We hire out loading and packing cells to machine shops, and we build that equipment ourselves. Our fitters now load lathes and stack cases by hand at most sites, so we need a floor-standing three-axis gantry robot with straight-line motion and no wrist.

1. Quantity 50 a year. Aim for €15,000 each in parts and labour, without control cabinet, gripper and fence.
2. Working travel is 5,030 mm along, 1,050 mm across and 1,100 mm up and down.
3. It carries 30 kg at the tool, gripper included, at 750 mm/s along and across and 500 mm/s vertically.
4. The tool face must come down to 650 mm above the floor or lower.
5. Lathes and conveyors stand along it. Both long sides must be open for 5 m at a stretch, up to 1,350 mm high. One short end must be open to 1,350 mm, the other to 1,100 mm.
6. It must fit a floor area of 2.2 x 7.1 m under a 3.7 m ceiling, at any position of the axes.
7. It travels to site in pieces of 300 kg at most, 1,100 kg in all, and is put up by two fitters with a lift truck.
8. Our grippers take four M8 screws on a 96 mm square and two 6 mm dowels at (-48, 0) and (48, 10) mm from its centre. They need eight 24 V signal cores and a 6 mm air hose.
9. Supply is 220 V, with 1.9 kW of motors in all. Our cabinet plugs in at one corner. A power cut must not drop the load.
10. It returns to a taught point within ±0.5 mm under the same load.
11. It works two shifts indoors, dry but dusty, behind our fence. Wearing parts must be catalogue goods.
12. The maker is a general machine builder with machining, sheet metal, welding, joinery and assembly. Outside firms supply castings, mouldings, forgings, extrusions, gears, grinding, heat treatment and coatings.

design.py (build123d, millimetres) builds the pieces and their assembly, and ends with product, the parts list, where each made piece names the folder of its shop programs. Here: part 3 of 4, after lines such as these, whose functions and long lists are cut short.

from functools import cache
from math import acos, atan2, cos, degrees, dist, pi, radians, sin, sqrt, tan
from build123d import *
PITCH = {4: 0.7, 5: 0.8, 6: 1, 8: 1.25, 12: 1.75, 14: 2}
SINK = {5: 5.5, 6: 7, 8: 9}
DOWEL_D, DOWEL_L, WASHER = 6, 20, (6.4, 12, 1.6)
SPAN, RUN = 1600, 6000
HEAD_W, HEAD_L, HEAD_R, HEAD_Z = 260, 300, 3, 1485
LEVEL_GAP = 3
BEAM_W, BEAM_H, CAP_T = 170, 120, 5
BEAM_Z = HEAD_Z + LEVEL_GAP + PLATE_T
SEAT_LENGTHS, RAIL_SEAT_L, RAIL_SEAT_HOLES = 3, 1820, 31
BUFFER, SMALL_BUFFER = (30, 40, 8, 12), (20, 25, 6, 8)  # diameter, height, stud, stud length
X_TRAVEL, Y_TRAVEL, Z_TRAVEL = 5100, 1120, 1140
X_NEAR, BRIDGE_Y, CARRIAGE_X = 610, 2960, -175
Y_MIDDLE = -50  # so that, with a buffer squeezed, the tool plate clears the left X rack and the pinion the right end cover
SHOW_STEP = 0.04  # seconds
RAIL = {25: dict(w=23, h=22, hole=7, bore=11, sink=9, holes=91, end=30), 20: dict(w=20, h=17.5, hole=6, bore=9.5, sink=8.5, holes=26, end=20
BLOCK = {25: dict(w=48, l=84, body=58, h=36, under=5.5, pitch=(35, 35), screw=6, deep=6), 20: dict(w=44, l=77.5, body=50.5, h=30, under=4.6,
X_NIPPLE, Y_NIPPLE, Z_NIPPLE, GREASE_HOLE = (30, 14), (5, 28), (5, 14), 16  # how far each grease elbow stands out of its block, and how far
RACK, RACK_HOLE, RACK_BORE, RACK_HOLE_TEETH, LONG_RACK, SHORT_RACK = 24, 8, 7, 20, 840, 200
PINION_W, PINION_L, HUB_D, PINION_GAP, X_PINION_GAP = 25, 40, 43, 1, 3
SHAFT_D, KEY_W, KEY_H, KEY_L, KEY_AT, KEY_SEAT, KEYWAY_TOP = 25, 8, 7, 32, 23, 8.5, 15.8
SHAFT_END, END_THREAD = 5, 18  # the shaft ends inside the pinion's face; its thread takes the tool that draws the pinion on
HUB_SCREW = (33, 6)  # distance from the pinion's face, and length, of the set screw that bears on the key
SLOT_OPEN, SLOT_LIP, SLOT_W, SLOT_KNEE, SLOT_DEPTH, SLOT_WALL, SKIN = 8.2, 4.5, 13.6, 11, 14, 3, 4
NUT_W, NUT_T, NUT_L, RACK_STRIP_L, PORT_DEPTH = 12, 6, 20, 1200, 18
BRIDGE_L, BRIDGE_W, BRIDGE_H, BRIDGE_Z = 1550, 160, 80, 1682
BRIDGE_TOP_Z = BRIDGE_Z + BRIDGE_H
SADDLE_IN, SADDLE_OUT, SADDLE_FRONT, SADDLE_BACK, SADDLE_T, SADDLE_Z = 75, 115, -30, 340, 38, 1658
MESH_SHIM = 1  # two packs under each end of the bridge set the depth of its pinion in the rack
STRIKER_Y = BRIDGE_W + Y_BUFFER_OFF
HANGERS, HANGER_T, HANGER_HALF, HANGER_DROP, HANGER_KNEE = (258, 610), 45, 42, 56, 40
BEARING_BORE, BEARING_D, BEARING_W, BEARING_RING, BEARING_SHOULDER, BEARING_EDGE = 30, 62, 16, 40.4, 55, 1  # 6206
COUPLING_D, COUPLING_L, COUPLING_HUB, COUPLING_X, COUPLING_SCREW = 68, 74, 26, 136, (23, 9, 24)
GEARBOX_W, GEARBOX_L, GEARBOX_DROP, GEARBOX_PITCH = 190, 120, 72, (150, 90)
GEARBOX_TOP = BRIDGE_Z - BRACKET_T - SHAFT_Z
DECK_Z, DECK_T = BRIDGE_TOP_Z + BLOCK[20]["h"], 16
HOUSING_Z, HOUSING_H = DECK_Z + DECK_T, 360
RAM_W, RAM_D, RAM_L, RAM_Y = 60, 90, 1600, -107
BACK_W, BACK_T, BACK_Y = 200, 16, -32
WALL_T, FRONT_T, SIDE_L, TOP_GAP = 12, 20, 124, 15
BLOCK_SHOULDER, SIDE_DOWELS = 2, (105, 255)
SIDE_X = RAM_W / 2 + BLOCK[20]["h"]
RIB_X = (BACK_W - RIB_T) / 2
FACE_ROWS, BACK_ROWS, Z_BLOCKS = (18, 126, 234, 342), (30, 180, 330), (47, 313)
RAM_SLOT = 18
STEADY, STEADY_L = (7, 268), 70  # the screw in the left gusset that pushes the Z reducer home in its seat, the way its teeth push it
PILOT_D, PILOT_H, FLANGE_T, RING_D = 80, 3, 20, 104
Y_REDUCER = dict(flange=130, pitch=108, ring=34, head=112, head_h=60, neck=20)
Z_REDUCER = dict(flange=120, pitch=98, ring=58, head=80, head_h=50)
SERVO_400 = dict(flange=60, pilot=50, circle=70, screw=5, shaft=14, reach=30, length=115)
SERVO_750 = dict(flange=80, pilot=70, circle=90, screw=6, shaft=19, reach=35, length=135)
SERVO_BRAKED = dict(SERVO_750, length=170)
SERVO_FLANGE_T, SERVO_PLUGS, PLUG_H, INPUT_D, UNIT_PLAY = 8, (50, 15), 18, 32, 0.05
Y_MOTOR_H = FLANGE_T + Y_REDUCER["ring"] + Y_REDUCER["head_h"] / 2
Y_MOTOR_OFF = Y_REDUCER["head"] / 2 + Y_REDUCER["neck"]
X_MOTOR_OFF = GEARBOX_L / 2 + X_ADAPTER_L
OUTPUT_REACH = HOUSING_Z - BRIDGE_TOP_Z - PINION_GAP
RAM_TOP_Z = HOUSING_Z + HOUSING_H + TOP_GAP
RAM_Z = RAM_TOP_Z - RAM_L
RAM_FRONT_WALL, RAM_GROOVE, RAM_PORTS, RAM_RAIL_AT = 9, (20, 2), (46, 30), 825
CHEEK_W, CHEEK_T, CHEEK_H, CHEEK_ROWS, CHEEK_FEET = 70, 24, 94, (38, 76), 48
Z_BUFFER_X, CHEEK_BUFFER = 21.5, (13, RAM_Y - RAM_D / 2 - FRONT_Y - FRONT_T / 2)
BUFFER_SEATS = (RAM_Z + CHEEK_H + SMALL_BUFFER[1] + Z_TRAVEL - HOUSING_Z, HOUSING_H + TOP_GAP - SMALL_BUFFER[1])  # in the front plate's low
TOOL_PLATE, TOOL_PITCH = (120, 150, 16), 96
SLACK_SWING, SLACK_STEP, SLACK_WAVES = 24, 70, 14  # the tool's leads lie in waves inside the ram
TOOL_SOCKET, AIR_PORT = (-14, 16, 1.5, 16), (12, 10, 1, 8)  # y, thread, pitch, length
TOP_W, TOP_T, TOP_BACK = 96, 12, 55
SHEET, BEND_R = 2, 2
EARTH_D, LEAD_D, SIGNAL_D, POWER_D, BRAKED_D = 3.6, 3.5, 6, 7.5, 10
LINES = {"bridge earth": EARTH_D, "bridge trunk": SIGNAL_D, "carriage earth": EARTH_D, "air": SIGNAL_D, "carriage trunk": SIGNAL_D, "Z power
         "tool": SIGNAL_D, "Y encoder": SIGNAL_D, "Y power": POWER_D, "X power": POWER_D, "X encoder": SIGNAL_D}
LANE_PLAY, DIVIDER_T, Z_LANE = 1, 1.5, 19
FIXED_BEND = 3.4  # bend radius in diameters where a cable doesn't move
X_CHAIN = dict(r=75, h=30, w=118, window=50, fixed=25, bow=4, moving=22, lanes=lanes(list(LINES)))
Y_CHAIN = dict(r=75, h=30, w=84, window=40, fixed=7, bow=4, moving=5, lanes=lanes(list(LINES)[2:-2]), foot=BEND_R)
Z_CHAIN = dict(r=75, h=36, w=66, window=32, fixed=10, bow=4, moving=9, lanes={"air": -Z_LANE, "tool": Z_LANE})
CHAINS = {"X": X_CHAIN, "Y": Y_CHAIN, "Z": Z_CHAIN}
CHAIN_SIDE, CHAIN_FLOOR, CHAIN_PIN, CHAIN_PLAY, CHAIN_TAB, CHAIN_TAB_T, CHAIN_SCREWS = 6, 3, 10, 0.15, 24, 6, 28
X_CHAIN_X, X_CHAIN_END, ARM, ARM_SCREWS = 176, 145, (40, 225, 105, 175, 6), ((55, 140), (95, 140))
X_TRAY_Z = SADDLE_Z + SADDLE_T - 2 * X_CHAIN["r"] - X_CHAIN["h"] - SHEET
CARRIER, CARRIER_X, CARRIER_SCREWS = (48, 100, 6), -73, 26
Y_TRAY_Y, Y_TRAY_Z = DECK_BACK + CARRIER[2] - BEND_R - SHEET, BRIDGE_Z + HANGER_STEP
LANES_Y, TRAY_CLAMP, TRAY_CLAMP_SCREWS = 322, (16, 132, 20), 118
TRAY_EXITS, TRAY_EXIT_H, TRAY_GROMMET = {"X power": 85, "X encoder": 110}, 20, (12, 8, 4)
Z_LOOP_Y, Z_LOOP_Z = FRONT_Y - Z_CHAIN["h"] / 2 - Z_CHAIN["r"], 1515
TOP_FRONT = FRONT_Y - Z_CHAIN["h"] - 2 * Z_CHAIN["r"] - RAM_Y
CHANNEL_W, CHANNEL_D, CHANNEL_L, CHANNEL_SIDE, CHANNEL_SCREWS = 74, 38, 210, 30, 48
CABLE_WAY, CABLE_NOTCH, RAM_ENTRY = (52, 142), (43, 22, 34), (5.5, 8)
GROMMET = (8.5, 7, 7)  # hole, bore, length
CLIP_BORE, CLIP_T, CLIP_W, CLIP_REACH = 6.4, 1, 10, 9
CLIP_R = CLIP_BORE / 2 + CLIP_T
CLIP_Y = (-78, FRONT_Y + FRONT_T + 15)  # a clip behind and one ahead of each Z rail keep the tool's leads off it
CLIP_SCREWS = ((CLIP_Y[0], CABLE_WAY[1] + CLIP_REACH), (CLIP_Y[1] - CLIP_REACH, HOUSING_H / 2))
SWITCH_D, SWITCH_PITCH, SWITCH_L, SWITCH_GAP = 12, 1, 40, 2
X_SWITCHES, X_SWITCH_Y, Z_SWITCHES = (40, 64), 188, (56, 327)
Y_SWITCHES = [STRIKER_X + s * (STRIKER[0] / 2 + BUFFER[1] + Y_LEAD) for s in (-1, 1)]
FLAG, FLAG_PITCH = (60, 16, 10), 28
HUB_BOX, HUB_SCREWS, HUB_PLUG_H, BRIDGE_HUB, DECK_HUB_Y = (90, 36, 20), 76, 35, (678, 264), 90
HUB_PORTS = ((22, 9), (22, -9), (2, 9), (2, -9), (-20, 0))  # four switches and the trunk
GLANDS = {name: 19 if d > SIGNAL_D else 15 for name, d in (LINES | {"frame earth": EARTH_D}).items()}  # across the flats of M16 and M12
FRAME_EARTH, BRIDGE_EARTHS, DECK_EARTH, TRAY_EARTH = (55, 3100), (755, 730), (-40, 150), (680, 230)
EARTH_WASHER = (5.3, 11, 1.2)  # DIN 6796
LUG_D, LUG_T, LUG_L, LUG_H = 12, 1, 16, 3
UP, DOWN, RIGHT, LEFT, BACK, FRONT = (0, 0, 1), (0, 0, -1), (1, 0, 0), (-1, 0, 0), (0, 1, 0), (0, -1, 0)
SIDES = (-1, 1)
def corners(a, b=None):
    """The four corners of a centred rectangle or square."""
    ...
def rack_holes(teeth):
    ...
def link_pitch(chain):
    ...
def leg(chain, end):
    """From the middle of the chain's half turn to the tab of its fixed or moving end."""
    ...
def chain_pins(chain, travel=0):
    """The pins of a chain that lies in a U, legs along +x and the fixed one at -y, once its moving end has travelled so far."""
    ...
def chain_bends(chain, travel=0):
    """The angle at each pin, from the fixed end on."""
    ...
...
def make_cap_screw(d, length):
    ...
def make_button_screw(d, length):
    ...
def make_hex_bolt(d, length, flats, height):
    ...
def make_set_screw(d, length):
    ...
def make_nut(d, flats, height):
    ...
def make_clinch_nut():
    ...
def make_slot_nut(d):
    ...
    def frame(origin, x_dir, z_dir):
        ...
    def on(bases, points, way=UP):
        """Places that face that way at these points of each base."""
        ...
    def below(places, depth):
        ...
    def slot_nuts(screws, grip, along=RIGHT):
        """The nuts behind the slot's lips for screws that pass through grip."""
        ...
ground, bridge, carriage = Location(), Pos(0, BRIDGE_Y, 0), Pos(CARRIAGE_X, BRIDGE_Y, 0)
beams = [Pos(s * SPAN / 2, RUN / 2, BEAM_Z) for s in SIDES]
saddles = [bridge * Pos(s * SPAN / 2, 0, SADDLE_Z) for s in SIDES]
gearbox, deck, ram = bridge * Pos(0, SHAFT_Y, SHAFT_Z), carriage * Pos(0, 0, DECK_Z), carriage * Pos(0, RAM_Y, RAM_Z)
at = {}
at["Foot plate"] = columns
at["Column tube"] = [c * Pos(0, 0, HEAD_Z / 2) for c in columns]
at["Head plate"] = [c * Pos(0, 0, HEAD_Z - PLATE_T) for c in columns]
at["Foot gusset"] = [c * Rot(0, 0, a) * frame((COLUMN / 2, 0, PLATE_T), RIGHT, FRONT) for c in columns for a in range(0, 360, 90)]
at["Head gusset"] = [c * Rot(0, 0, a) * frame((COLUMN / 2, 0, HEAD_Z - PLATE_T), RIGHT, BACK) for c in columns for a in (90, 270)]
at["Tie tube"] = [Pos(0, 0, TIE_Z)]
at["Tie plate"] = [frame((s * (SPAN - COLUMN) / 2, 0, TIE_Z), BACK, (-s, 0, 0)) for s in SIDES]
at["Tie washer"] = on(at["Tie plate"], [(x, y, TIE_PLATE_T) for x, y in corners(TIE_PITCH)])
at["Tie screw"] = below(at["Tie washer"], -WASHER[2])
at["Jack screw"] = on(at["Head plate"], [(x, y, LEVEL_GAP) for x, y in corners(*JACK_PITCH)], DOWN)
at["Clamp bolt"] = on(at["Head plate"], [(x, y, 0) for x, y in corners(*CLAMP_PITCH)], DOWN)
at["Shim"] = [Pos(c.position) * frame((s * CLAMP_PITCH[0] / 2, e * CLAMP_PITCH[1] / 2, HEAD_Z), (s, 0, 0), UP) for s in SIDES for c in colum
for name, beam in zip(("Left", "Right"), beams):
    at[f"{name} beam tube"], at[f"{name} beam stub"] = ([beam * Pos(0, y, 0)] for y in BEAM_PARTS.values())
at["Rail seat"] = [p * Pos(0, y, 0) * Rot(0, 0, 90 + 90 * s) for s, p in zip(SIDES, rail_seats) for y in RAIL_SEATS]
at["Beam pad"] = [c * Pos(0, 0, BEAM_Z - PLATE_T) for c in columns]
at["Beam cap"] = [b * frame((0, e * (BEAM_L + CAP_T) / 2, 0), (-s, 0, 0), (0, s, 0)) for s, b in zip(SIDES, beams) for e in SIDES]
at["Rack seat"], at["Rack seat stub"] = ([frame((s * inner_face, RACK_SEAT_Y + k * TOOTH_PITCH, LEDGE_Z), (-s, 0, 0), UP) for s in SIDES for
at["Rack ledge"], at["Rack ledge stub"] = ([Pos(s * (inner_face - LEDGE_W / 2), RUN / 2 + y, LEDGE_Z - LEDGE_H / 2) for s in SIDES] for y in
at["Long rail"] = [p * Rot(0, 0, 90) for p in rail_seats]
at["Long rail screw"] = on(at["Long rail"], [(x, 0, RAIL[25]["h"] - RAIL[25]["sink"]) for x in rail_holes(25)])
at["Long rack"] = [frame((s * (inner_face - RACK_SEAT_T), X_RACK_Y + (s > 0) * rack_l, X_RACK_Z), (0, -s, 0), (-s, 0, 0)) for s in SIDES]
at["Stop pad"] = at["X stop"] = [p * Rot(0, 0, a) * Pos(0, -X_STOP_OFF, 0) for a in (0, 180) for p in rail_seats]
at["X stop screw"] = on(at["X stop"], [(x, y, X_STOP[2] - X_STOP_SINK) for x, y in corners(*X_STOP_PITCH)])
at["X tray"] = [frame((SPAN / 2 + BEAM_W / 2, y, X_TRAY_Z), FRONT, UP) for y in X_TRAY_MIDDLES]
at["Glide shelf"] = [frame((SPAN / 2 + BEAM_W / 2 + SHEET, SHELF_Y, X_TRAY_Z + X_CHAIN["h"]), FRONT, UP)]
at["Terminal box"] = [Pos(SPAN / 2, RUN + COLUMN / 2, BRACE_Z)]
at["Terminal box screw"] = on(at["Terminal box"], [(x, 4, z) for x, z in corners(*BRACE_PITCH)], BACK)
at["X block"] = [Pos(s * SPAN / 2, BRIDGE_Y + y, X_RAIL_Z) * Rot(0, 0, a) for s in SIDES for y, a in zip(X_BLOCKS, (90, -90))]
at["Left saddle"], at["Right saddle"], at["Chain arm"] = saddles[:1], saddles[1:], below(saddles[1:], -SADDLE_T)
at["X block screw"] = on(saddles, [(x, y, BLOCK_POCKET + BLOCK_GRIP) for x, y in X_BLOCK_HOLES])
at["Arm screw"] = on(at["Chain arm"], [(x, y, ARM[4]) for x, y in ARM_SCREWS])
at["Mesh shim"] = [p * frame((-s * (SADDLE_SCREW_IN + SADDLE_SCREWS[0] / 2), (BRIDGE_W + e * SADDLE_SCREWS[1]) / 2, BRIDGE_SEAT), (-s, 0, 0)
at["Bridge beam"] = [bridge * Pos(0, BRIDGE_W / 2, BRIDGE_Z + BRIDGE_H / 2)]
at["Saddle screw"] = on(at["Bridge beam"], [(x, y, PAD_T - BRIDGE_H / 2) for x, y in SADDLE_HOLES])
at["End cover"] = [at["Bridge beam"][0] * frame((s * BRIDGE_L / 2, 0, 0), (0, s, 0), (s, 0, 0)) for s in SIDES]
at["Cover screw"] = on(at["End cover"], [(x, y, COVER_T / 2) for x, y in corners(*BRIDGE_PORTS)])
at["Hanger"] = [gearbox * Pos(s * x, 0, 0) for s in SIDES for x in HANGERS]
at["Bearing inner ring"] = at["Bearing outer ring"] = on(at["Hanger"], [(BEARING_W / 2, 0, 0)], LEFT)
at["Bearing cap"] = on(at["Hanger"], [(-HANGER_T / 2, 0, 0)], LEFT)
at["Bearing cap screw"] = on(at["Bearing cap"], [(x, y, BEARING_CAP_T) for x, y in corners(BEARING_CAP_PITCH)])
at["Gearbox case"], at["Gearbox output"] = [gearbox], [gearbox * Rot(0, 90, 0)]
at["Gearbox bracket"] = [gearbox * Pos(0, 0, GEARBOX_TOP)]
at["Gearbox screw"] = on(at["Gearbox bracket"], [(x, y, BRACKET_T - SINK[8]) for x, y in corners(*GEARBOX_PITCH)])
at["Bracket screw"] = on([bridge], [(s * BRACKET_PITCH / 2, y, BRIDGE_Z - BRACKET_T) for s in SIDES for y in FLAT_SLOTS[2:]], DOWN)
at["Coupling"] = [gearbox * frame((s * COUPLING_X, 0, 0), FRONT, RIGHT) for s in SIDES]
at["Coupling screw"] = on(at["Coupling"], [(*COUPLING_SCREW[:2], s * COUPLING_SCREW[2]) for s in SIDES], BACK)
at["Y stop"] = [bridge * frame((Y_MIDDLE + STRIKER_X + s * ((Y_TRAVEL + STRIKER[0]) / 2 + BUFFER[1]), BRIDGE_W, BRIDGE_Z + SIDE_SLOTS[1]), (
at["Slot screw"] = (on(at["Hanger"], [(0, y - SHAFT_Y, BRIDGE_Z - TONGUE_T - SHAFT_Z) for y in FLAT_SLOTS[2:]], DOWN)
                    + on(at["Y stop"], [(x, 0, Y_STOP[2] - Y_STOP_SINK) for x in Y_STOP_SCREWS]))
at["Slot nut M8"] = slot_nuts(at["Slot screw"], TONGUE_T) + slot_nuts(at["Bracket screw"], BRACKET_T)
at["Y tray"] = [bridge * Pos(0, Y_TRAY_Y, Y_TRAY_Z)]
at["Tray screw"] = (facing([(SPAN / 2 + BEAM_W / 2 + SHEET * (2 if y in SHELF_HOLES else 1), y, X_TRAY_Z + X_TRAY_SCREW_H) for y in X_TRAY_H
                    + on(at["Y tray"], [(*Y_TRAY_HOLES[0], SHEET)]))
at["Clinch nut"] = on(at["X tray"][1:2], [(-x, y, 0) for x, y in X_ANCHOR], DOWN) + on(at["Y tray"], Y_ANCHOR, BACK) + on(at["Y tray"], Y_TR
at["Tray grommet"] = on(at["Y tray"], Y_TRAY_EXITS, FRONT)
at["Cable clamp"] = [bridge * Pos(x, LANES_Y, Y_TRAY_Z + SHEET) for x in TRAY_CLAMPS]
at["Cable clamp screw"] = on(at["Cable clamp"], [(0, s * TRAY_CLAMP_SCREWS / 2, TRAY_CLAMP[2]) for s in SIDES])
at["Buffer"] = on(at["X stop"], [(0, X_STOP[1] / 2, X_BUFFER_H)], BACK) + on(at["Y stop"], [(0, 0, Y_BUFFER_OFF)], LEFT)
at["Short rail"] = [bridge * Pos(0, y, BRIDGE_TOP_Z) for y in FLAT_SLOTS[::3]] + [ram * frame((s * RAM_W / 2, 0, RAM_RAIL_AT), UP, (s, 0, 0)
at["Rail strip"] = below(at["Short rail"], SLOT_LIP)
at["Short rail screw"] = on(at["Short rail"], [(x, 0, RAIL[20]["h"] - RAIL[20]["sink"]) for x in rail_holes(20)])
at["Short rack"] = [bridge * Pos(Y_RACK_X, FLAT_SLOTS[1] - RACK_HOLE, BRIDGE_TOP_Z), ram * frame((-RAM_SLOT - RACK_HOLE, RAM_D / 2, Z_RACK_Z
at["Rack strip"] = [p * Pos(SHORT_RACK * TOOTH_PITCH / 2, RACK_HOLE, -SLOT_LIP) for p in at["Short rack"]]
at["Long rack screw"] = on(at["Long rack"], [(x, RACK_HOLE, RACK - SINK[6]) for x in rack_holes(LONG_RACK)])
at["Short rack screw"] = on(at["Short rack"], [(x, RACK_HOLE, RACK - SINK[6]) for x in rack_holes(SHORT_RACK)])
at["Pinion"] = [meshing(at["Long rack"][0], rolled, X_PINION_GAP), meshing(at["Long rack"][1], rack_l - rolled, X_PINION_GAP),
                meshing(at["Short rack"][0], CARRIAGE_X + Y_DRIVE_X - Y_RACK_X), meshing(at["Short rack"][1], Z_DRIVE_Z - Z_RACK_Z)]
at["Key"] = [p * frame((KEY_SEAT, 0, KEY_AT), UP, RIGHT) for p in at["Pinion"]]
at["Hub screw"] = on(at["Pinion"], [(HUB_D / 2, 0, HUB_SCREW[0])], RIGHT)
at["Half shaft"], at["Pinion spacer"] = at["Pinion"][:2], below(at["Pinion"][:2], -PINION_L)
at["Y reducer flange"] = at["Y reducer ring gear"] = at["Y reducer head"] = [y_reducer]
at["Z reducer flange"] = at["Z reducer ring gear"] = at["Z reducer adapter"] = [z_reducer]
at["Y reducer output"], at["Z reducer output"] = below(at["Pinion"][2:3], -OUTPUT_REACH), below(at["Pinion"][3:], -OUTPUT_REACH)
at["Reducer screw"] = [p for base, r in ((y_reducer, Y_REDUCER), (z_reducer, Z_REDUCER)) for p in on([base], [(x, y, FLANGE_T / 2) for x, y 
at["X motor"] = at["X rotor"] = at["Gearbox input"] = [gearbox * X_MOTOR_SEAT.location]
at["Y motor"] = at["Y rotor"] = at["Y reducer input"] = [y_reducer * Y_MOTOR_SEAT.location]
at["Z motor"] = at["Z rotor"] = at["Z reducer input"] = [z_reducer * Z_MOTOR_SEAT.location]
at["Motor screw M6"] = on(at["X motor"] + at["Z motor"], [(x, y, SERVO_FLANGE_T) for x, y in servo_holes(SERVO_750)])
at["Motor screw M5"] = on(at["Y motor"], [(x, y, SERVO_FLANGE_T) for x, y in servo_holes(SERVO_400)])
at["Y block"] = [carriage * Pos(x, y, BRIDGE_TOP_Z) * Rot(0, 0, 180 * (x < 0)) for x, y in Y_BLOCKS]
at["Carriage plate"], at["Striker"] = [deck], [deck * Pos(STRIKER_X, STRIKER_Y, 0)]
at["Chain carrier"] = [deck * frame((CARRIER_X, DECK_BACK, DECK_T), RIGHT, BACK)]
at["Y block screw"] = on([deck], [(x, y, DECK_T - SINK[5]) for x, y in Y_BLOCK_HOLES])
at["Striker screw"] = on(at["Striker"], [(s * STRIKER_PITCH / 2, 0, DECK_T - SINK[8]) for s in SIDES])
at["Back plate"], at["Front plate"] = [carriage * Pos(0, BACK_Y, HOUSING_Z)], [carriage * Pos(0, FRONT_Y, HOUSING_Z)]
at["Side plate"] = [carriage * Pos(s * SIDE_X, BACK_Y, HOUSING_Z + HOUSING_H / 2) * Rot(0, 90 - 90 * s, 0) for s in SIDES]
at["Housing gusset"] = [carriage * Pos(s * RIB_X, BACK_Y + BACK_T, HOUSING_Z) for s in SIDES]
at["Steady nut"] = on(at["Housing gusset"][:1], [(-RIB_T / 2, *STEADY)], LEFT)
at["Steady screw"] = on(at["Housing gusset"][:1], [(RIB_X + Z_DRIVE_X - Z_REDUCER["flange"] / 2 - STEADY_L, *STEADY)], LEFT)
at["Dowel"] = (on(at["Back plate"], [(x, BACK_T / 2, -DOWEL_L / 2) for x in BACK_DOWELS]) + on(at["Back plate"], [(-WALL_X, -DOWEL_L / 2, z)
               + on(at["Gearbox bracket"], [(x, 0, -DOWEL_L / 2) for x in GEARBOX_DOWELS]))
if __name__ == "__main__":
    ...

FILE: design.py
    at["Housing screw"] = (on(at["Back plate"], [(s * RIB_X, SINK[6], z) for s in SIDES for z in FACE_ROWS], FRONT)
                           + on(at["Back plate"], [(s * WALL_X, BACK_T - SINK[6], z) for s in SIDES for z in BACK_ROWS], BACK)
                           + on([deck], [(x, y, SINK[6]) for x, y in HOUSING_FEET], DOWN))
    at["Front plate screw"] = on(at["Front plate"], [(s * WALL_X, SINK[5], z) for s in SIDES for z in FACE_ROWS], FRONT)
    at["Z block"] = [carriage * frame((s * RAM_W / 2, RAM_Y, HOUSING_Z + z), way, (s, 0, 0)) for s in SIDES for z, way in zip(Z_BLOCKS, (UP, DOWN))]
    at["Z block screw"] = on(at["Side plate"], [(WALL_T - SINK[5], y, z) for y, z in Z_BLOCK_HOLES], RIGHT)

    # Ram
    at["Ram"], at["Top plate"], at["Tool plate"] = [ram], [ram * Pos(0, 0, RAM_L)], below([ram], TOOL_PLATE[2])
    at["Cheek"] = [ram * Rot(0, 0, a) * Pos(0, -RAM_D / 2, 0) for a in (0, 180)]
    at["Cheek screw"] = on(at["Cheek"], [(s * RAM_SLOT, SINK[6] - CHEEK_T, z) for s in SIDES for z in CHEEK_ROWS], FRONT)
    at["Ram screw"] = (on(at["Tool plate"], [(x, y, SINK[6]) for x, y in corners(CHEEK_FEET, RAM_D + CHEEK_T)], DOWN)
                       + on(at["Top plate"], [(x, y, TOP_T - SINK[6]) for x, y in corners(*RAM_PORTS)]))
    at["Slot nut M6"] = slot_nuts(at["Cheek screw"][4:], CHEEK_T - SINK[6], UP)
    at["Small buffer"] = (on(at["Front plate"], [(s * Z_BUFFER_X, FRONT_T / 2, BUFFER_SEATS[1]) for s in SIDES])
                          + on(at["Cheek"][:1], [(s * CHEEK_BUFFER[0], -CHEEK_BUFFER[1], CHEEK_H) for s in SIDES]))
    at["Tool socket"], at["Air fitting"] = [ram * Pos(0, TOOL_SOCKET[0], 0)], [ram * Pos(0, AIR_PORT[0], 0)]
    at["Chain bracket"] = [ram * Pos(0, TOP_FRONT - SHEET, RAM_L)]
    at["Chain bracket screw"] = (on(at["Chain bracket"], [(x, 0, z) for x, z in CHANNEL_HOLES], FRONT)
                                 + [p for s in SIDES for p in on(at["Chain bracket"], [(s * CHANNEL_W / 2, CHANNEL_SIDE, TOP_T / 2)], (s, 0, 0))])

    # Chains and switches
    bows = {}
    bows["X"] = [frame((SPAN / 2 + X_CHAIN_X, X_LOOP_Y, X_TRAY_Z + SHEET + X_CHAIN["h"] / 2 + X_CHAIN["r"]), BACK, RIGHT)]
    bows["Y"] = [bridge * frame((Y_LOOP_X, Y_LOOP_Y, Y_LOOP_Z), RIGHT, DOWN)]
    bows["Z"] = [carriage * frame((0, Z_LOOP_Y, Z_LOOP_Z), UP, RIGHT)]
    for axis, chain in CHAINS.items():
        pins = [Vector(p) for p in chain_pins(chain)]
        at[f"{axis} chain link"] = [bows[axis][0] * frame(a, b - a, UP) for a, b in zip(pins, pins[1:])]
        at[f"{axis} chain fixed end"], at[f"{axis} chain moving end"] = at[f"{axis} chain link"][:1], [bows[axis][0] * Pos(pins[-1])]
    at["Anchor screw"] = [p for axis in "XY" for p in on(bows[axis], chain_holes(CHAINS[axis], "fixed", -CHAIN_TAB_T), BACK)]
    at["Moving end screw"] = on(bows["X"], chain_holes(X_CHAIN, "moving", ARM[4]), BACK) + on(bows["Y"], chain_holes(Y_CHAIN, "moving", CARRIER[2]), BACK)
    at["Chain screw"] = on(at["Chain carrier"], [(s * CARRIER_SCREWS / 2, DECK_T / 2, CARRIER[2]) for s in SIDES]) + on(bows["Z"], chain_holes(Z_CHAIN, "fixed", -CHAIN_TAB_T), BACK)
    at["Flag"] = [beams[1] * frame((x, y, BEAM_H), BACK, UP) for x, y in X_FLAGS] + [ram * frame((RAM_SLOT, RAM_D / 2, z), UP, BACK) for z in Z_FLAGS]
    at["Flag screw"] = on(at["Flag"], [(s * FLAG_PITCH / 2, 0, FLAG[2] - SINK[5]) for s in SIDES])
    at["Limit switch"] = (on(saddles[1:], [(x, X_SWITCH_Y, BEAM_Z + BEAM_H + FLAG[2] + SWITCH_GAP - SADDLE_Z) for x in X_SWITCHES])
                          + on([carriage], [(x, STRIKER_Y, BRIDGE_TOP_Z + SWITCH_GAP) for x in Y_SWITCHES])
                          + on([carriage], [(RAM_SLOT, RAM_Y + RAM_D / 2 + FLAG[2] + SWITCH_GAP, HOUSING_Z + z) for z in Z_SWITCHES], BACK))
    at["Switch nut"] = (on(saddles[1:], [(x, X_SWITCH_Y, 0) for x in X_SWITCHES], DOWN) + on([deck], [(x, STRIKER_Y, 0) for x in Y_SWITCHES], DOWN)
                        + on(at["Back plate"], [(RAM_SLOT, BACK_T, z) for z in Z_SWITCHES], BACK))

    at["Grommet"] = ([p for y, way in ((0, FRONT), (BACK_T, BACK)) for p in on(at["Back plate"], [(s * CABLE_WAY[0], y, CABLE_WAY[1]) for s in SIDES], way)]
                     + on([ram], [(s * RAM_ENTRY[0], RAM_FRONT_WALL - RAM_D / 2, RAM_L - RAM_ENTRY[1]) for s in SIDES], BACK))
    at["Lead clip"] = [carriage * frame((s * (SIDE_X - BLOCK_SHOULDER), y, HOUSING_Z + z), way, (-s, 0, 0)) for s in SIDES for (y, z), way in zip(CLIP_SCREWS, (DOWN, BACK))]
    at["Clip screw, thread lock"] = below(at["Lead clip"], -2 * CLIP_T)
    at["Distributor"] = [bridge * Pos(*BRIDGE_HUB, Y_TRAY_Z + SHEET), carriage * Pos(0, DECK_HUB_Y, HOUSING_Z)]
    at["Distributor screw"] = on(at["Distributor"], [(s * HUB_SCREWS / 2, 0, HUB_BOX[2]) for s in SIDES])
    at["Earth lug"] = [beams[1] * frame((*FRAME_EARTH, BEAM_H), BACK, UP),
                       *[bridge * frame((x, BRIDGE_W, BRIDGE_Z + BRIDGE_H / 2), UP, BACK) for x in BRIDGE_EARTHS],
                       bridge * Pos(*TRAY_EARTH, Y_TRAY_Z + SHEET), deck * frame((*DECK_EARTH, DECK_T), BACK, UP)]
    at["Earth washer"] = below(at["Earth lug"], -LUG_T)
    at["Earth screw"] = below(at["Earth washer"], -EARTH_WASHER[2])
    at["Slot nut M5"] = slot_nuts(at["Flag screw"][4:], FLAG[2] - SINK[5], UP)

    def placed(name, piece):
        return [place * piece for place in at[name]]

    assembly = Compound(children=[
        *placed("Foot plate", make_foot_plate()),  # Foot plate
        *placed("Column tube", make_column_tube()),  # Column tube
        *placed("Head plate", make_head_plate()),  # Head plate
        *placed("Foot gusset", make_foot_gusset()),  # Foot gusset
        *placed("Head gusset", make_head_gusset()),  # Head gusset
        *placed("Tie tube", make_tie_tube()),  # Tie tube
        *placed("Tie plate", make_tie_plate()),  # Tie plate
        *placed("Left beam tube", make_left_beam_tube()),  # Left beam tube
        *placed("Left beam stub", make_left_beam_stub()),  # Left beam stub
        *placed("Right beam tube", make_right_beam_tube()),  # Right beam tube
        *placed("Right beam stub", make_right_beam_stub()),  # Right beam stub
        *placed("Beam pad", make_beam_pad()),  # Beam pad
        *placed("Beam cap", make_beam_cap()),  # Beam cap
        *placed("Rail seat", make_rail_seat()),  # Rail seat
        *placed("Stop pad", make_stop_pad()),  # Stop pad
        *placed("Rack seat", make_rack_seat()),  # Rack seat
        *placed("Rack seat stub", make_rack_seat_stub()),  # Rack seat stub
        *placed("Rack ledge", make_rack_ledge()),  # Rack ledge
        *placed("Rack ledge stub", make_rack_ledge_stub()),  # Rack ledge stub
        *placed("X stop", make_x_stop()),  # X stop
        *placed("Flag", make_flag()),  # Flag
        *placed("X tray", make_x_tray()),  # X tray
        *placed("Glide shelf", make_glide_shelf()),  # Glide shelf
        *placed("Y tray", make_y_tray()),  # Y tray
        *placed("Bridge beam", make_bridge_beam()),  # Bridge beam
        *placed("End cover", make_end_cover()),  # End cover
        *placed("Rail strip", make_rail_strip()),  # Rail strip
        *placed("Rack strip", make_rack_strip()),  # Rack strip
        *placed("Left saddle", make_left_saddle()),  # Left saddle
        *placed("Right saddle", make_right_saddle()),  # Right saddle
        *placed("Chain arm", make_chain_arm()),  # Chain arm
        *placed("Hanger", make_hanger()),  # Hanger
        *placed("Bearing cap", make_bearing_cap()),  # Bearing cap
        *placed("Half shaft", make_half_shaft()),  # Half shaft
        *placed("Pinion spacer", make_pinion_spacer()),  # Pinion spacer
        *placed("Gearbox bracket", make_gearbox_bracket()),  # Gearbox bracket
        *placed("Y stop", make_y_stop()),  # Y stop
        *placed("Carriage plate", make_carriage_plate()),  # Carriage plate
        *placed("Striker", make_striker()),  # Striker
        *placed("Chain carrier", make_chain_carrier()),  # Chain carrier
        *placed("Back plate", make_back_plate()),  # Back plate
        *placed("Side plate", make_side_plate()),  # Side plate
        *placed("Front plate", make_front_plate()),  # Front plate
        *placed("Housing gusset", make_housing_gusset()),  # Housing gusset
        *placed("Ram", make_ram()),  # Ram
        *placed("Cheek", make_cheek()),  # Cheek
        *placed("Tool plate", make_tool_plate()),  # Tool plate
        *placed("Top plate", make_top_plate()),  # Top plate
        *placed("Chain bracket", make_chain_bracket()),  # Chain bracket
        *placed("Long rail", make_rail(25)),  # Long rail
        *placed("Short rail", make_rail(20)),  # Short rail
        *placed("X block", make_block(25, X_NIPPLE)),  # X block
        *placed("Y block", make_block(20, Y_NIPPLE)),  # Y block
        *placed("Z block", make_block(20, Z_NIPPLE)),  # Z block
        *placed("Long rack", make_rack(LONG_RACK)),  # Long rack
        *placed("Short rack", make_rack(SHORT_RACK)),  # Short rack
        *placed("Pinion", make_pinion()),  # Pinion
        *placed("Key", make_key()),  # Key
        *placed("Bearing inner ring", make_ring(BEARING_BORE, BEARING_RING, BEARING_W, BEARING_EDGE)),  # Bearing inner ring
        *placed("Bearing outer ring", make_ring(BEARING_RING + 0.1, BEARING_D, BEARING_W)),  # Bearing outer ring
        *placed("Coupling", make_coupling()),  # Coupling
        *placed("Gearbox case", make_gearbox_case()),  # Gearbox case
        *placed("Gearbox output", make_gearbox_output()),  # Gearbox output
        *placed("Gearbox input", make_input_hub(SERVO_750, X_MOTOR_OFF - INPUT_D - 0.5)),  # Gearbox input
        *placed("Y reducer flange", make_reducer_flange(Y_REDUCER)),  # Y reducer flange
        *placed("Y reducer ring gear", make_reducer_ring(Y_REDUCER)),  # Y reducer ring gear
        *placed("Y reducer head", make_bevel_head()),  # Y reducer head
        *placed("Y reducer output", make_reducer_output(Y_MOTOR_H + 20)),  # Y reducer output
        *placed("Y reducer input", make_input_hub(SERVO_400, Y_MOTOR_OFF - INPUT_D - 0.5)),  # Y reducer input
        *placed("Z reducer flange", make_reducer_flange(Z_REDUCER)),  # Z reducer flange
        *placed("Z reducer ring gear", make_reducer_ring(Z_REDUCER)),  # Z reducer ring gear
        *placed("Z reducer adapter", make_motor_adapter()),  # Z reducer adapter
        *placed("Z reducer output", make_reducer_output(FLANGE_T + Z_REDUCER["ring"])),  # Z reducer output
        *placed("Z reducer input", make_input_hub(SERVO_750, Z_REDUCER["head_h"] - 0.5)),  # Z reducer input
        *placed("X motor", make_servo(SERVO_750)),  # X motor
        *placed("X rotor", make_rotor(SERVO_750)),  # X rotor
        *placed("Y motor", make_servo(SERVO_400)),  # Y motor
        *placed("Y rotor", make_rotor(SERVO_400)),  # Y rotor
        *placed("Z motor", make_servo(SERVO_BRAKED)),  # Z motor
        *placed("Z rotor", make_rotor(SERVO_BRAKED)),  # Z rotor
        *placed("X chain link", make_chain_link(X_CHAIN)),  # X chain link
        *placed("X chain fixed end", make_chain_link(X_CHAIN, "fixed")),  # X chain fixed end
        *placed("X chain moving end", make_chain_link(X_CHAIN, "moving")),  # X chain moving end
        *placed("Y chain link", make_chain_link(Y_CHAIN)),  # Y chain link
        *placed("Y chain fixed end", make_chain_link(Y_CHAIN, "fixed")),  # Y chain fixed end
        *placed("Y chain moving end", make_chain_link(Y_CHAIN, "moving")),  # Y chain moving end
        *placed("Z chain link", make_chain_link(Z_CHAIN)),  # Z chain link
        *placed("Z chain fixed end", make_chain_link(Z_CHAIN, "fixed")),  # Z chain fixed end
        *placed("Z chain moving end", make_chain_link(Z_CHAIN, "moving")),  # Z chain moving end
        *placed("Buffer", make_buffer(*BUFFER)),  # Buffer
        *placed("Small buffer", make_buffer(*SMALL_BUFFER)),  # Small buffer
        *placed("Limit switch", make_pin(SWITCH_D, SWITCH_L)),  # Limit switch
        *placed("Distributor", make_distributor()),  # Distributor
        *placed("Terminal box", make_terminal_box()),  # Terminal box
        *placed("Earth lug", make_earth_lug()),  # Earth lug
        *placed("Earth screw", make_cap_screw(5, 12)),  # Earth screw
        *placed("Earth washer", make_ring(*EARTH_WASHER)),  # Earth washer
        *placed("Grommet", make_grommet(*GROMMET)),  # Grommet
        *placed("Tray grommet", make_grommet(*TRAY_GROMMET)),  # Tray grommet
        *placed("Cable clamp", make_cable_clamp()),  # Cable clamp
        *placed("Lead clip", make_lead_clip()),  # Lead clip
        *placed("Shim", make_shim(LEVEL_GAP)),  # Shim
        *placed("Mesh shim", make_shim(MESH_SHIM)),  # Mesh shim
        *placed("Tool socket", make_fitting(TOOL_SOCKET[1], TOOL_SOCKET[3], 11, 9)),  # Tool socket
        *placed("Air fitting", make_fitting(AIR_PORT[1], AIR_PORT[3], 4, 30)),  # Air fitting
        *placed("Slot nut M5", make_slot_nut(5)),  # Slot nut M5
        *placed("Slot nut M6", make_slot_nut(6)),  # Slot nut M6
        *placed("Slot nut M8", make_slot_nut(8)),  # Slot nut M8
        *placed("Tie screw", make_cap_screw(6, 20)),  # Tie screw
        *placed("Tie washer", make_ring(*WASHER)),  # Tie washer
        *placed("Clamp bolt", make_cap_screw(14, 40)),  # Clamp bolt
        *placed("Long rail screw", make_cap_screw(6, 25)),  # Long rail screw
        *placed("Long rack screw", make_cap_screw(6, 30)),  # Long rack screw
        *placed("X stop screw", make_cap_screw(8, 50)),  # X stop screw
        *placed("Terminal box screw", make_cap_screw(6, 10)),  # Terminal box screw
        *placed("X block screw", make_cap_screw(6, 12)),  # X block screw
        *placed("Arm screw", make_cap_screw(6, 20)),  # Arm screw
        *placed("Bearing cap screw", make_cap_screw(4, 12)),  # Bearing cap screw
        *placed("Gearbox screw", make_cap_screw(8, 25)),  # Gearbox screw
        *placed("Bracket screw", make_cap_screw(8, 30)),  # Bracket screw
        *placed("Coupling screw", make_cap_screw(8, 25)),  # Coupling screw
        *placed("Saddle screw", make_cap_screw(8, 25)),  # Saddle screw
        *placed("Slot screw", make_cap_screw(8, 35)),  # Slot screw
        *placed("Short rail screw", make_cap_screw(5, 20)),  # Short rail screw
        *placed("Short rack screw", make_cap_screw(6, 30)),  # Short rack screw
        *placed("Reducer screw", make_cap_screw(8, 25)),  # Reducer screw
        *placed("Motor screw M6", make_cap_screw(6, 20)),  # Motor screw M6
        *placed("Motor screw M5", make_cap_screw(5, 20)),  # Motor screw M5
        *placed("Y block screw", make_cap_screw(5, 16)),  # Y block screw
        *placed("Striker screw", make_cap_screw(8, 20)),  # Striker screw
        *placed("Housing screw", make_cap_screw(6, 20)),  # Housing screw
        *placed("Front plate screw", make_cap_screw(5, 25)),  # Front plate screw
        *placed("Z block screw", make_cap_screw(5, 12)),  # Z block screw
        *placed("Ram screw", make_cap_screw(6, 20)),  # Ram screw
        *placed("Cheek screw", make_cap_screw(6, 25)),  # Cheek screw
        *placed("Steady screw", make_hex_bolt(6, STEADY_L, 10, 4)),  # Steady screw
        *placed("Moving end screw", make_cap_screw(5, 12)),  # Moving end screw
        *placed("Cable clamp screw", make_cap_screw(5, 30)),  # Cable clamp screw
        *placed("Clip screw, thread lock", make_cap_screw(4, 8)),  # Clip screw, thread lock
        *placed("Anchor screw", make_button_screw(5, 12)),  # Anchor screw
        *placed("Chain screw", make_cap_screw(5, 16)),  # Chain screw
        *placed("Flag screw", make_cap_screw(5, 16)),  # Flag screw
        *placed("Distributor screw", make_cap_screw(5, 30)),  # Distributor screw
        *placed("Cover screw", make_button_screw(6, 16)),  # Cover screw
        *placed("Tray screw", make_button_screw(5, 10)),  # Tray screw
        *placed("Chain bracket screw", make_button_screw(5, 10)),  # Chain bracket screw
        *placed("Jack screw", make_set_screw(12, 20)),  # Jack screw
        *placed("Hub screw", make_set_screw(6, HUB_SCREW[1])),  # Hub screw
        *placed("Dowel", make_pin(DOWEL_D, DOWEL_L)),  # Dowel
        *placed("Switch nut", make_nut(SWITCH_D, 18, 6)),  # Switch nut
        *placed("Steady nut", make_nut(6, 10, 5.2)),  # Steady nut
        *placed("Clinch nut", make_clinch_nut()),  # Clinch nut
    ])

    # ---- Names of copies, steps of assembly and cable runs

    def copies(name, first=1, last=None):
        return [f"{name}-{k}" for k in range(first, (last or len(at[name])) + 1)]

    def every(*names):
        return [c for name in names for c in copies(name)]

    def put(what, way=UP, travel=80):
        return {"put": [what] if isinstance(what, str) else what, "from": way, "travel": travel}

    def thread(start, way, d, length, male=False, pitch=None):
        return {"male": male, "d": d, "pitch": pitch or PITCH[d], "from": tuple(start), "to": tuple(Vector(start) - Vector(way) * length)}

    def made(name, material, finish):
        return {name: {"folder": name.lower().replace(" ", "_"), "material": material, "finish": finish}}

    def bought(name, finish, grams, *threads, **more):
        return {"bought": name, "finish": finish, "grams": grams, "threads": list(threads), **more}

    def block_threads(size):
        b = BLOCK[size]
        return [thread((x, y, b["h"]), UP, b["screw"], b["deep"]) for x, y in corners(*b["pitch"])]

    def seat_threads(plane, servo):
        return [thread(plane.from_local_coords(p), plane.z_dir, servo["screw"], 15) for p in servo_holes(servo)]

    def hinge(name, body, place):
        return {"name": name, "type": "hinge", "on": body, "moves": name, "at": tuple(place.position), "axis": tuple(place.z_axis.direction)}

    def run(body, base, d, *points):
        """The way of a cable of diameter d from corner to corner on one body, where it lies still."""
        p, r = [(base * Pos(q)).position for q in points], FIXED_BEND * d
        ways = [(b - a).normalized() for a, b in zip(p, p[1:])]
        way = [(p[0], ways[0])]
        for corner, u, v in zip(p[1:], ways, ways[1:]):
            half = radians(u.get_angle(v)) / 2
            way += [(corner - u * r * tan(half), u), (corner + (v - u).normalized() * r * (1 / cos(half) - 1), (u + v).normalized()), (corner + v * r * tan(half), v)]
        return [[body, tuple(q), tuple(d)] for q, d in way + [(p[-1], ways[-1])]]

    def links(axis):
        """Name and place of each link of that axis's chain; each is a body on a hinge of the same name."""
        return [(f"{axis} link {k + 1}", place) for k, place in enumerate(at[f"{axis} chain link"])]

    def chain_hinges(axis, body):
        before = [body] + [name for name, _ in links(axis)]
        return [{**hinge(name, parent, place * Rot(180, 0, 0)), "limp": True, "range": [-bend, 180 / CHAINS[axis]["bow"] - bend]}
                for (name, place), parent, bend in zip(links(axis), before, (round(a, 1) for a in chain_bends(CHAINS[axis])))]

    def chain_copies(axis):
        return every(f"{axis} chain fixed end", f"{axis} chain link", f"{axis} chain moving end")

    def chain_steps(axis, *more):
        """Each link's cheeks are sprung over the pins of the one before."""
        return {"group": f"{axis} chain", "steps": [put(chain_copies(axis)[0]), *[{"put": [c], "in_place": "opened"} for c in chain_copies(axis)[1:]], *more]}

    def in_chain(axis, line):
        """A line's way through every link of a chain."""
        middle = Pos(link_pitch(CHAINS[axis]) / 2, 0, CHAINS[axis]["lanes"][line])
        return [[name, tuple((p * middle).position), tuple(p.x_axis.direction)] for name, p in links(axis)]

    def stroke(start, end, seconds):
        count, steps = round(seconds / SHOW_STEP), []
        for k in range(1, count + 1):
            move = {axis: a + (b - a) * (1 - cos(pi * k / count)) / 2 for axis, a, b in zip(CHAINS, start, end)}
            for axis, chain in CHAINS.items():
                move |= {name: now - drawn for (name, _), now, drawn in zip(links(axis), chain_bends(chain, move[axis]), chain_bends(chain))}
            steps.append({"move": move, "seconds": SHOW_STEP, "steady": True})
        return steps

    floor_z, riser_y = Y_TRAY_Z + SHEET, Y_LOOP_Y - Y_CHAIN["r"]
    tray_z, tray_plug_z, plug_z = floor_z + TRAY_CLAMP[2] / 2, floor_z + HUB_BOX[2] + HUB_PLUG_H, HOUSING_Z + HUB_BOX[2] + HUB_PLUG_H

    def lane_y(line):
        return LANES_Y + X_CHAIN["lanes"][line]

    def from_box(line, x, y, z):
        """From the terminal box up round the beam's end, and forward to that point."""
        (gx, gy, gz), behind = (at["Terminal box"][0] * Pos(gland(line))).position, RUN + HEAD_L / 2 + 20 + 9 * list(GLANDS).index(line)
        return run("frame", ground, LINES.get(line, EARTH_D), (gx, gy, gz), (gx, gy, gz + 50), (gx, behind, HEAD_Z - 50), (gx, behind, z), (x, behind, z), (x, y, z))

    def to_bridge(line, *onward):
        """Through the X chain, and into the Y tray over the right saddle."""
        x, y, low = SPAN / 2 + X_CHAIN_X + X_CHAIN["lanes"][line], lane_y(line), X_TRAY_Z + SHEET + X_CHAIN["h"] / 2
        high = low + 2 * X_CHAIN["r"]
        return (from_box(line, x, X_LOOP_Y + leg(X_CHAIN, "fixed"), low) + in_chain("X", line)
                + run("bridge", bridge, LINES[line], (x, X_CHAIN_END, high), (x, X_CHAIN_END + 40, high), (x, X_CHAIN_END + 95, tray_z), (x, y, tray_z), *onward))

    def to_carriage(line, x, *onward):
        """Along the tray, up to its lane of the Y chain and through it, to a bend at x behind the carriage."""
        y, z, entry, rear = lane_y(line), Y_LOOP_Z - Y_CHAIN["lanes"][line], Y_LOOP_X + leg(Y_CHAIN, "fixed"), Y_LOOP_Y + Y_CHAIN["r"]
        return (to_bridge(line, (HANGERS[0] - 25, y, tray_z), (HANGERS[0] - 125, y, z), (entry + 180, y, z), (entry + 55, rear, z), (entry, rear, z)) + in_chain("Y", line)
                + run("carriage", carriage, LINES[line], (CARRIER_X - CHAIN_TAB / 2, riser_y, z), (x, riser_y, z), *onward))

    def lug_end(k, base):
        return tuple((base.inverse() * at["Earth lug"][k] * Pos(LUG_L, 0, LUG_H)).position)

    def earth_wires():
        """One unbroken wire each from the terminal box's earth stud to frame, bridge and carriage, and a strap from the bridge to its tray."""
        first, second, tray, plate = lug_end(1, bridge), lug_end(2, bridge), lug_end(3, bridge), lug_end(4, carriage)
        over = first[2] + 14
        return [from_box("frame earth", *lug_end(0, ground)),
                to_bridge("bridge earth", (first[0] + 60, lane_y("bridge earth"), tray_z), (first[0] + 20, 240, over), (*first[:2], over), first),
                to_carriage("carriage earth", plate[0], (plate[0], riser_y, plate[2]), plate),
                run("bridge", bridge, EARTH_D, second, (*second[:2], over), (tray[0] + 16, tray[1], over), (tray[0] + 16, *tray[1:]), tray)]

    def motor_plug(line, servo, base):
        axis, kind = line.split()
        return tuple((base.inverse() * at[f"{axis} motor"][0] * Pos(servo["flange"] / 2 + PLUG_H, 0, servo["length"] - SERVO_PLUGS[kind == "encoder"])).position)

    def to_x_motor(line):
        """From the last clamp out through a grommet in the tray's rear wall."""
        x, z, plug = TRAY_EXITS[line], Y_TRAY_Z + TRAY_EXIT_H, motor_plug(line, SERVO_750, bridge)
        return to_bridge(line, (HANGERS[0] - 25, lane_y(line), tray_z), (x + 50, lane_y(line), z), (x, lane_y(line), z), (x, plug[1], z), (*plug[:2], z), plug)

    def to_y_motor(line, rise_x, z):
        plug = motor_plug(line, SERVO_400, carriage)
        return to_carriage(line, rise_x, (rise_x + 70, riser_y, z), (*plug[:2], z), plug)

    def to_z_motor(line, rise_x):
        plug = motor_plug(line, SERVO_BRAKED, carriage)
        return to_carriage(line, rise_x, (rise_x, riser_y, HOUSING_Z + 50), (*plug[:2], plug[2] - 60), plug)

    def to_tool(line, rise_x, port_y):
        """On through the housing, the Z chain and the hollow ram, where its waves pay out 160 when the tool plate is let down."""
        across, inner, outer = Z_CHAIN["lanes"][line], Z_LOOP_Y + Z_CHAIN["r"], Z_LOOP_Y - Z_CHAIN["r"]
        s, z, crest = across / Z_LANE, HOUSING_Z + CABLE_WAY[1], HOUSING_Z + HOUSING_H - 9
        clip_x, (rear, front) = s * (SIDE_X - BLOCK_SHOULDER - CLIP_R), CLIP_Y
        x, entry_x, entry_z, clamp = s * CABLE_WAY[0], s * RAM_ENTRY[0], RAM_TOP_Z - RAM_ENTRY[1], Z_LOOP_Z + leg(Z_CHAIN, "fixed")
        waves = [(entry_x, RAM_Y - 5 + SLACK_SWING * (-1) ** k, RAM_Z + (k + 1) * SLACK_STEP) for k in range(SLACK_WAVES, 0, -1)]
        return (to_carriage(line, rise_x, (rise_x, riser_y, z), (x, 120, z), (x, BACK_Y - 5, z), (clip_x, rear + CLIP_W, z), (clip_x, front, z), (clip_x, front, crest),
                            (across + 8 * s, inner, crest), (across, inner, clamp + 8), (across, inner, clamp))
                + in_chain("Z", line)
                + run("ram", carriage, LINES[line], (across, outer, Z_LOOP_Z + leg(Z_CHAIN, "moving")), (across, outer, entry_z), (entry_x, Z_LOOP_Y, entry_z),
                      (entry_x, RAM_Y, entry_z), *waves, (0, RAM_Y + port_y, RAM_Z + SLACK_STEP), (0, RAM_Y + port_y, RAM_Z + PLUG_H)))

    def tray_port(port, over):
        """Down onto a plug of the bridge's distributor."""
        x, y = (a + b for a, b in zip(BRIDGE_HUB, HUB_PORTS[port]))
        return (x, y, tray_plug_z + over), (x, y, tray_plug_z)

    def x_switch_lead(k):
        x, y, z = SPAN / 2 + X_SWITCHES[k], 244 + 12 * k, tray_z + 10
        return run("bridge", bridge, LEAD_D, (x, X_SWITCH_Y, at["Limit switch"][k].position.Z + SWITCH_L), (x, X_SWITCH_Y, z), (x, y, z), (755, y, z), (735, y, tray_plug_z + 15),
                   *tray_port(1 - k, 15))

    def carriage_lead(port, *points):
        x, y = HUB_PORTS[port][0], DECK_HUB_Y + HUB_PORTS[port][1]
        return run("carriage", carriage, LEAD_D, *points, (x, y, points[-1][2]), (x, y, plug_z))

    ways = {
        "X power": to_x_motor("X power"), "X encoder": to_x_motor("X encoder"),
        "Y power": to_y_motor("Y power", 90, DECK_Z - 7), "Y encoder": to_y_motor("Y encoder", 70, DECK_Z + 8),
        "Z power": to_z_motor("Z power", 18), "Z encoder": to_z_motor("Z encoder", 32),
        "bridge trunk": to_bridge("bridge trunk", (790, lane_y("bridge trunk"), tray_z), (745, lane_y("bridge trunk"), tray_plug_z + 27), *tray_port(4, 27)),
        "carriage trunk": to_carriage("carriage trunk", -14, (-14, riser_y, plug_z + 45), *[(HUB_PORTS[4][0], DECK_HUB_Y, plug_z + over) for over in (45, 0)]),
        "tool": to_tool("tool", 46, TOOL_SOCKET[0]), "air": to_tool("air", -26, AIR_PORT[0]),
    }

    def seats(name, k):
        return copies(name, SEAT_LENGTHS * (k - 1) + 1, SEAT_LENGTHS * k)

    def beam_steps(k, beam):
        strips = [put(name, RIGHT if k == 1 else LEFT) for name in (*seats("Rack seat", k), f"Rack seat stub-{k}", f"Rack ledge-{k}", f"Rack ledge stub-{k}")]
        return [{"group": beam, "steps": [put(f"{beam} tube-1"), put(f"{beam} stub-1", BACK), put(copies("Beam pad", 2 * k - 1, 2 * k), DOWN), put(seats("Rail seat", k)),
                                          put([f"Stop pad-{k}", f"Stop pad-{k + 2}"]), *strips, put(f"Beam cap-{2 * k - 1}", FRONT), put(f"Beam cap-{2 * k}", BACK)]}, put(f"@{beam}", UP, 200)]

    def pinion_steps(k):
        radial, axial = (tuple(a.direction) for a in (at["Pinion"][k - 1].x_axis, at["Pinion"][k - 1].z_axis.reverse()))
        return [put(f"Key-{k}", radial, 20), put(f"Pinion-{k}", axial), put(f"Hub screw-{k}", radial, 20)]

    def earth_steps(first, last, way=UP):
        return [put(copies(name, first, last), way, 30) for name in EARTH_POINT]

    def guide_group(k, inside, outside):
        """A side plate takes its clips, and its two blocks against its shoulder, and slides onto the ram's rail with them."""
        dowels = [put(copies("Dowel", 3, 4), BACK)] if k == 1 else []
        clips = [put(copies(name, 2 * k - 1, 2 * k), inside) for name in ("Lead clip", "Clip screw, thread lock")]
        return {"group": f"guide {k}", "steps": [put(f"Side plate-{k}"), *dowels, *clips, put(copies("Z block", 2 * k - 1, 2 * k), inside), put(copies("Z block screw", 8 * k - 7, 8 * k), outside)]}

    def half_shaft_group(k, left, right):
        """A half shaft with the hangers at its left and right ends; all caps face left."""
        def bearing(n, way):
            return put([f"Bearing inner ring-{n}", f"Bearing outer ring-{n}"], way, 160)
        return {"group": f"shaft {k}", "steps": [
            put(f"Half shaft-{k}"), put(f"Bearing cap-{right}", RIGHT, 180), bearing(right, RIGHT), put(f"Hanger-{right}", RIGHT, 180),
            put(copies("Bearing cap screw", 4 * right - 3, 4 * right), LEFT, 30), put(f"Hanger-{left}", LEFT, 180), bearing(left, LEFT), put(f"Bearing cap-{left}", LEFT, 180),
            put(copies("Bearing cap screw", 4 * left - 3, 4 * left), LEFT, 30), put(f"Pinion spacer-{k}", LEFT if k == 1 else RIGHT, 120), *pinion_steps(k)]}

    STEEL, ALLOY, PAINT, BRIGHT, BLACK = "mild steel S235", "aluminium 6061-T6", "#cfd1c6 paint", "anodised aluminium", "blackened steel"
    GEARBOX = "right-angle gearbox 10:1 with two outputs of 25, 80 N m, sealed"
    Y_UNIT, Z_UNIT = "right-angle planetary reducer 10:1, flange 130, pilot 80, shaft 25, sealed", "planetary reducer 15:1, flange 120, pilot 80, shaft 25, sealed"
    X_SERVO, Y_SERVO = "AC servo motor 220 V 750 W 2.39 N m 3000 rpm with absolute encoder", "AC servo motor 220 V 400 W 1.27 N m 3000 rpm with absolute encoder"
    Z_SERVO = X_SERVO + " and spring-applied brake 24 V 3.2 N m"
    rail_screws, rack_screws, long_rack_screws = RAIL[20]["holes"], len(rack_holes(SHORT_RACK)), len(rack_holes(LONG_RACK))
    x_range, y_range = [X_NEAR - BRIDGE_Y, X_NEAR + X_TRAVEL - BRIDGE_Y], [Y_MIDDLE + s * Y_TRAVEL / 2 - CARRIAGE_X for s in SIDES]
    y_switch_top, z_switch_end = BRIDGE_TOP_Z + SWITCH_GAP + SWITCH_L, RAM_Y + RAM_D / 2 + FLAG[2] + SWITCH_GAP + SWITCH_L
    low_switch, high_switch = (HOUSING_Z + z for z in Z_SWITCHES)
    runways = ((1, "Left beam"), (2, "Right beam"))
    EARTH_POINT, PINION_SET = ("Earth lug", "Earth washer", "Earth screw"), ("Pinion", "Key", "Hub screw")
    cycle = [((0, 0, 0), 0), ((150, -100, 180), 0.6), ((150, -100, 60), 0.48), ((150, -100, 400), 1.12), ((-700, 480, 600), 1.8), ((-700, 480, 320), 0.92), ((-700, 480, 500), 0.6), ((0, 0, 60), 1.48)]

    product = {
        "name": "Four-column XYZ gantry robot",
        "yearly": 50,
        "pieces": {
            **made("Foot plate", STEEL, PAINT),
            **made("Column tube", STEEL, PAINT),
            **made("Head plate", STEEL, PAINT),
            **made("Foot gusset", STEEL, PAINT),
            **made("Head gusset", STEEL, PAINT),
            **made("Tie tube", STEEL, PAINT),
            **made("Tie plate", STEEL, PAINT),
            **made("Left beam tube", STEEL, PAINT),
            **made("Left beam stub", STEEL, PAINT),
            **made("Right beam tube", STEEL, PAINT),
            **made("Right beam stub", STEEL, PAINT),
            **made("Beam pad", STEEL, PAINT),
            **made("Beam cap", STEEL, PAINT),
            **made("Rail seat", STEEL, "steel"),
            **made("Stop pad", STEEL, PAINT),
            **made("Rack seat", STEEL, "steel"),
            **made("Rack seat stub", STEEL, "steel"),
            **made("Rack ledge", STEEL, PAINT),
            **made("Rack ledge stub", STEEL, PAINT),
            **made("X stop", STEEL, PAINT),
            **made("Flag", STEEL, "zinc steel"),
            **made("X tray", STEEL, PAINT),
            **made("Glide shelf", STEEL, PAINT),
            **made("Y tray", "galvanised steel DX51D", "zinc steel"),
            **made("Bridge beam", "aluminium 6063-T6", BRIGHT),
            **made("End cover", ALLOY, "black anodised aluminium"),
            **made("Rail strip", STEEL, "steel"),
            **made("Rack strip", STEEL, "steel"),
            **made("Left saddle", ALLOY, BRIGHT),
            **made("Right saddle", ALLOY, BRIGHT),
            **made("Chain arm", STEEL, "zinc steel"),
            **made("Hanger", ALLOY, BRIGHT),
            **made("Bearing cap", ALLOY, BRIGHT),
            **made("Half shaft", "steel C45", "steel"),
            **made("Pinion spacer", "steel C45", BLACK),
            **made("Gearbox bracket", ALLOY, BRIGHT),
            **made("Y stop", STEEL, "zinc steel"),
            **made("Carriage plate", ALLOY, BRIGHT),
            **made("Striker", ALLOY, BRIGHT),
            **made("Chain carrier", STEEL, "zinc steel"),
            **made("Back plate", ALLOY, BRIGHT),
            **made("Side plate", ALLOY, BRIGHT),
            **made("Front plate", ALLOY, BRIGHT),
            **made("Housing gusset", ALLOY, BRIGHT),
            **made("Ram", "aluminium 6063-T6", BRIGHT),
            **made("Cheek", ALLOY, BRIGHT),
            **made("Tool plate", ALLOY, BRIGHT),
            **made("Top plate", ALLOY, BRIGHT),
            **made("Chain bracket", "stainless steel 304", "stainless steel"),
            # Each long rail and long rack comes in matched, butted lengths and is drawn as one
            "Long rail": bought("profile guide rail HGR25 x 5460", "steel", 17530),
            "Short rail": bought("profile guide rail HGR20 x 1540", "steel", 3400),
            "X block": bought("linear guide block HGL25CA with grease elbow", "dark grey steel", 420, *block_threads(25)),
            "Y block": bought("linear guide block HGH20CA with grease elbow", "steel", 300, *block_threads(20)),
            "Z block": bought("linear guide block HGH20CA with grease elbow", "steel", 300, *block_threads(20)),
            "Long rack": bought("hardened rack, module 2, 24 x 24, matched run of 840 teeth", BLACK, 21300),
            "Short rack": bought("hardened and ground rack, module 2, 24 x 24, 200 teeth", "steel", 5080),
            "Pinion": bought("hardened, ground and crowned stock pinion, module 2, 24 teeth, bore 25 H6 with keyway, and M6 thread in its hub", BLACK, 350,
                             thread((HUB_D / 2, 0, HUB_SCREW[0]), RIGHT, 6, HUB_D / 2 - KEYWAY_TOP)),
            "Key": bought("parallel key DIN 6885 A 8 x 7 x 32", "steel", 13),
            # Sealed bearings, greased for life; balls and seals are left out
            "Bearing inner ring": bought("deep groove ball bearing 6206-2RS, 30 x 62 x 16", "steel", 60),
            "Bearing outer ring": bought("deep groove ball bearing 6206-2RS, 30 x 62 x 16", "steel", 140),
            # With the carriage at its end, one coupling passes 45 N m of the drive's peak
            "Coupling": bought("double diaphragm coupling 68 x 74 with clamping hubs, bores 25, rated 60 N m, peak 120 N m", "steel", 620,
                               *[thread((COUPLING_SCREW[0], -1, s * COUPLING_SCREW[2]), BACK, 8, 19) for s in SIDES]),
            "Gearbox case": bought(GEARBOX, "aluminium", 6200, *seat_threads(X_MOTOR_SEAT, SERVO_750), *[thread((x, y, GEARBOX_TOP), UP, 8, 20) for x, y in corners(*GEARBOX_PITCH)]),
            "Gearbox output": bought(GEARBOX, "steel", 1900),
            "Gearbox input": bought(GEARBOX, "steel", 400),
            "Y reducer flange": bought(Y_UNIT, "black paint", 1000),
            "Y reducer ring gear": bought(Y_UNIT, "polished steel", 1400),
            "Y reducer head": bought(Y_UNIT, "black paint", 1700, *seat_threads(Y_MOTOR_SEAT, SERVO_400)),
            "Y reducer output": bought(Y_UNIT, "steel", 1500, thread((0, 0, SHAFT_END - OUTPUT_REACH), DOWN, 6, END_THREAD)),
            "Y reducer input": bought(Y_UNIT, "steel", 200),
            "Z reducer flange": bought(Z_UNIT, "black paint", 900),
            "Z reducer ring gear": bought(Z_UNIT, "polished steel", 2300),
            "Z reducer adapter": bought(Z_UNIT, "black paint", 800, *seat_threads(Z_MOTOR_SEAT, SERVO_750)),
            "Z reducer output": bought(Z_UNIT, "steel", 1500, thread((0, 0, SHAFT_END - OUTPUT_REACH), DOWN, 6, END_THREAD)),
            "Z reducer input": bought(Z_UNIT, "steel", 200),
            "X motor": bought(X_SERVO, "black paint", 2200), "X rotor": bought(X_SERVO, "steel", 700),
            "Y motor": bought(Y_SERVO, "black paint", 1100), "Y rotor": bought(Y_SERVO, "steel", 350),
            "Z motor": bought(Z_SERVO, "black paint", 2900), "Z rotor": bought(Z_SERVO, "steel", 850),
            # The moving ends are ordered with steel M5 inserts, which are drawn as plain threads
            **{f"{axis} chain {part}": bought(f"energy chain {chain['h']} x {chain['w']}, bend radius {chain['r']}, with dividers, and a strain-relief cable clamp in each end",
                                              "black plastic", grams, *threads, material="PA6-GF30")
               for (axis, chain), grams in zip(CHAINS.items(), (70, 55, 50))
               for part, threads in (("link", []), ("fixed end", []),
                                     ("moving end", [thread(((chain["h"] + CHAIN_TAB) / 2, chain["h"] / 2, s * CHAIN_SCREWS / 2), BACK, 5, CHAIN_TAB_T) for s in SIDES]))},
            "Buffer": bought("polyurethane buffer 30 x 40, 90 Shore A, with M8 stud", "#e6dfb4 rubber", 45, thread((0, 0, 0), UP, *BUFFER[2:], male=True), material="TPU"),
            "Small buffer": bought("polyurethane buffer 20 x 25, 90 Shore A, with M6 stud", "#e6dfb4 rubber", 14, thread((0, 0, 0), UP, *SMALL_BUFFER[2:], male=True), material="TPU"),
            "Limit switch": bought("inductive proximity sensor M12x1, 24 V, normally closed, range 4", "nickel", 25, thread((0, 0, 0), DOWN, SWITCH_D, SWITCH_L, True, SWITCH_PITCH)),
            "Distributor": bought("sensor distributor box, four keyed M8 sockets and one for the trunk, with their plugs, 24 V", "black plastic", 140),
            "Terminal box": bought("terminal box IP65 with ten M12 and three M16 cable glands, keyed power and signal connectors, 250 V 16 A, and earth stud", "light grey paint", 2300),
            "Earth lug": bought("ring terminal M5 for 2.5 mm2, with toothed face", "tin", 1.5),
            "Earth screw": {"bought": "ISO4762 M5x12"},
            "Earth washer": bought("conical spring washer DIN 6796 for M5", "zinc steel", 0.7),
            "Grommet": bought("push-in cable grommet for a hole of 8.5", "black rubber", 0.3, material="TPE"),
            "Tray grommet": bought("push-in cable grommet for a hole of 12", "black rubber", 0.5, material="TPE"),
            "Cable clamp": bought("split strain-relief cable clamp for twelve lines", "black plastic", 45, material="PA6-GF30"),
            "Lead clip": bought("nylon cable P-clip 6.4 for M4", "black plastic", 0.5, material="PA6"),
            "Shim": bought("pack of slotted stainless machine shims 50 x 50, 3 thick", "stainless steel", 46),
            "Mesh shim": bought("pack of slotted stainless machine shims 50 x 50, 1 thick, in steps of 0.05", "stainless steel", 15),
            "Tool socket": bought("8-pole panel socket, 24 V 2 A, M16x1.5", "nickel", 25, thread((0, 0, 0), UP, TOOL_SOCKET[1], TOOL_SOCKET[3], True, TOOL_SOCKET[2])),
            "Air fitting": bought("push-in air fitting for 6 mm hose, M10x1 with sealing ring", "nickel", 14, thread((0, 0, 0), UP, AIR_PORT[1], AIR_PORT[3], True, AIR_PORT[2])),
            **{f"Slot nut M{d}": bought(f"T-slot nut, slot 8, M{d}", "zinc steel", 13, thread((0, 0, SLOT_LIP - 1), UP, d, SLOT_LIP - 1 + NUT_T)) for d in (5, 6, 8)},
            "Tie screw": {"bought": "ISO4762 M6x20"},
            "Tie washer": {"bought": "ISO7089 M6"},
            "Clamp bolt": {"bought": "ISO4762 M14x40", "finish": BLACK},
            "Long rail screw": {"bought": "ISO4762 M6x25", "finish": BLACK},
            "Long rack screw": {"bought": "ISO4762 M6x30", "finish": BLACK},
            "X stop screw": {"bought": "ISO4762 M8x50"},
            "Terminal box screw": {"bought": "ISO4762 M6x10"},
            "X block screw": {"bought": "ISO4762 M6x12", "finish": BLACK},
            "Arm screw": {"bought": "ISO4762 M6x20", "finish": BLACK},
            "Bearing cap screw": {"bought": "ISO4762 M4x12", "finish": BLACK},
            "Gearbox screw": {"bought": "ISO4762 M8x25", "finish": BLACK},
            "Bracket screw": {"bought": "ISO4762 M8x30", "finish": BLACK},
            "Coupling screw": {"bought": "ISO4762 M8x25", "finish": BLACK},
            "Saddle screw": {"bought": "ISO4762 M8x25", "finish": BLACK},
            "Slot screw": {"bought": "ISO4762 M8x35", "finish": BLACK},
            "Short rail screw": {"bought": "ISO4762 M5x20", "finish": BLACK},
            "Short rack screw": {"bought": "ISO4762 M6x30", "finish": BLACK},
            "Reducer screw": {"bought": "ISO4762 M8x25", "finish": BLACK},
            "Motor screw M6": {"bought": "ISO4762 M6x20", "finish": BLACK},
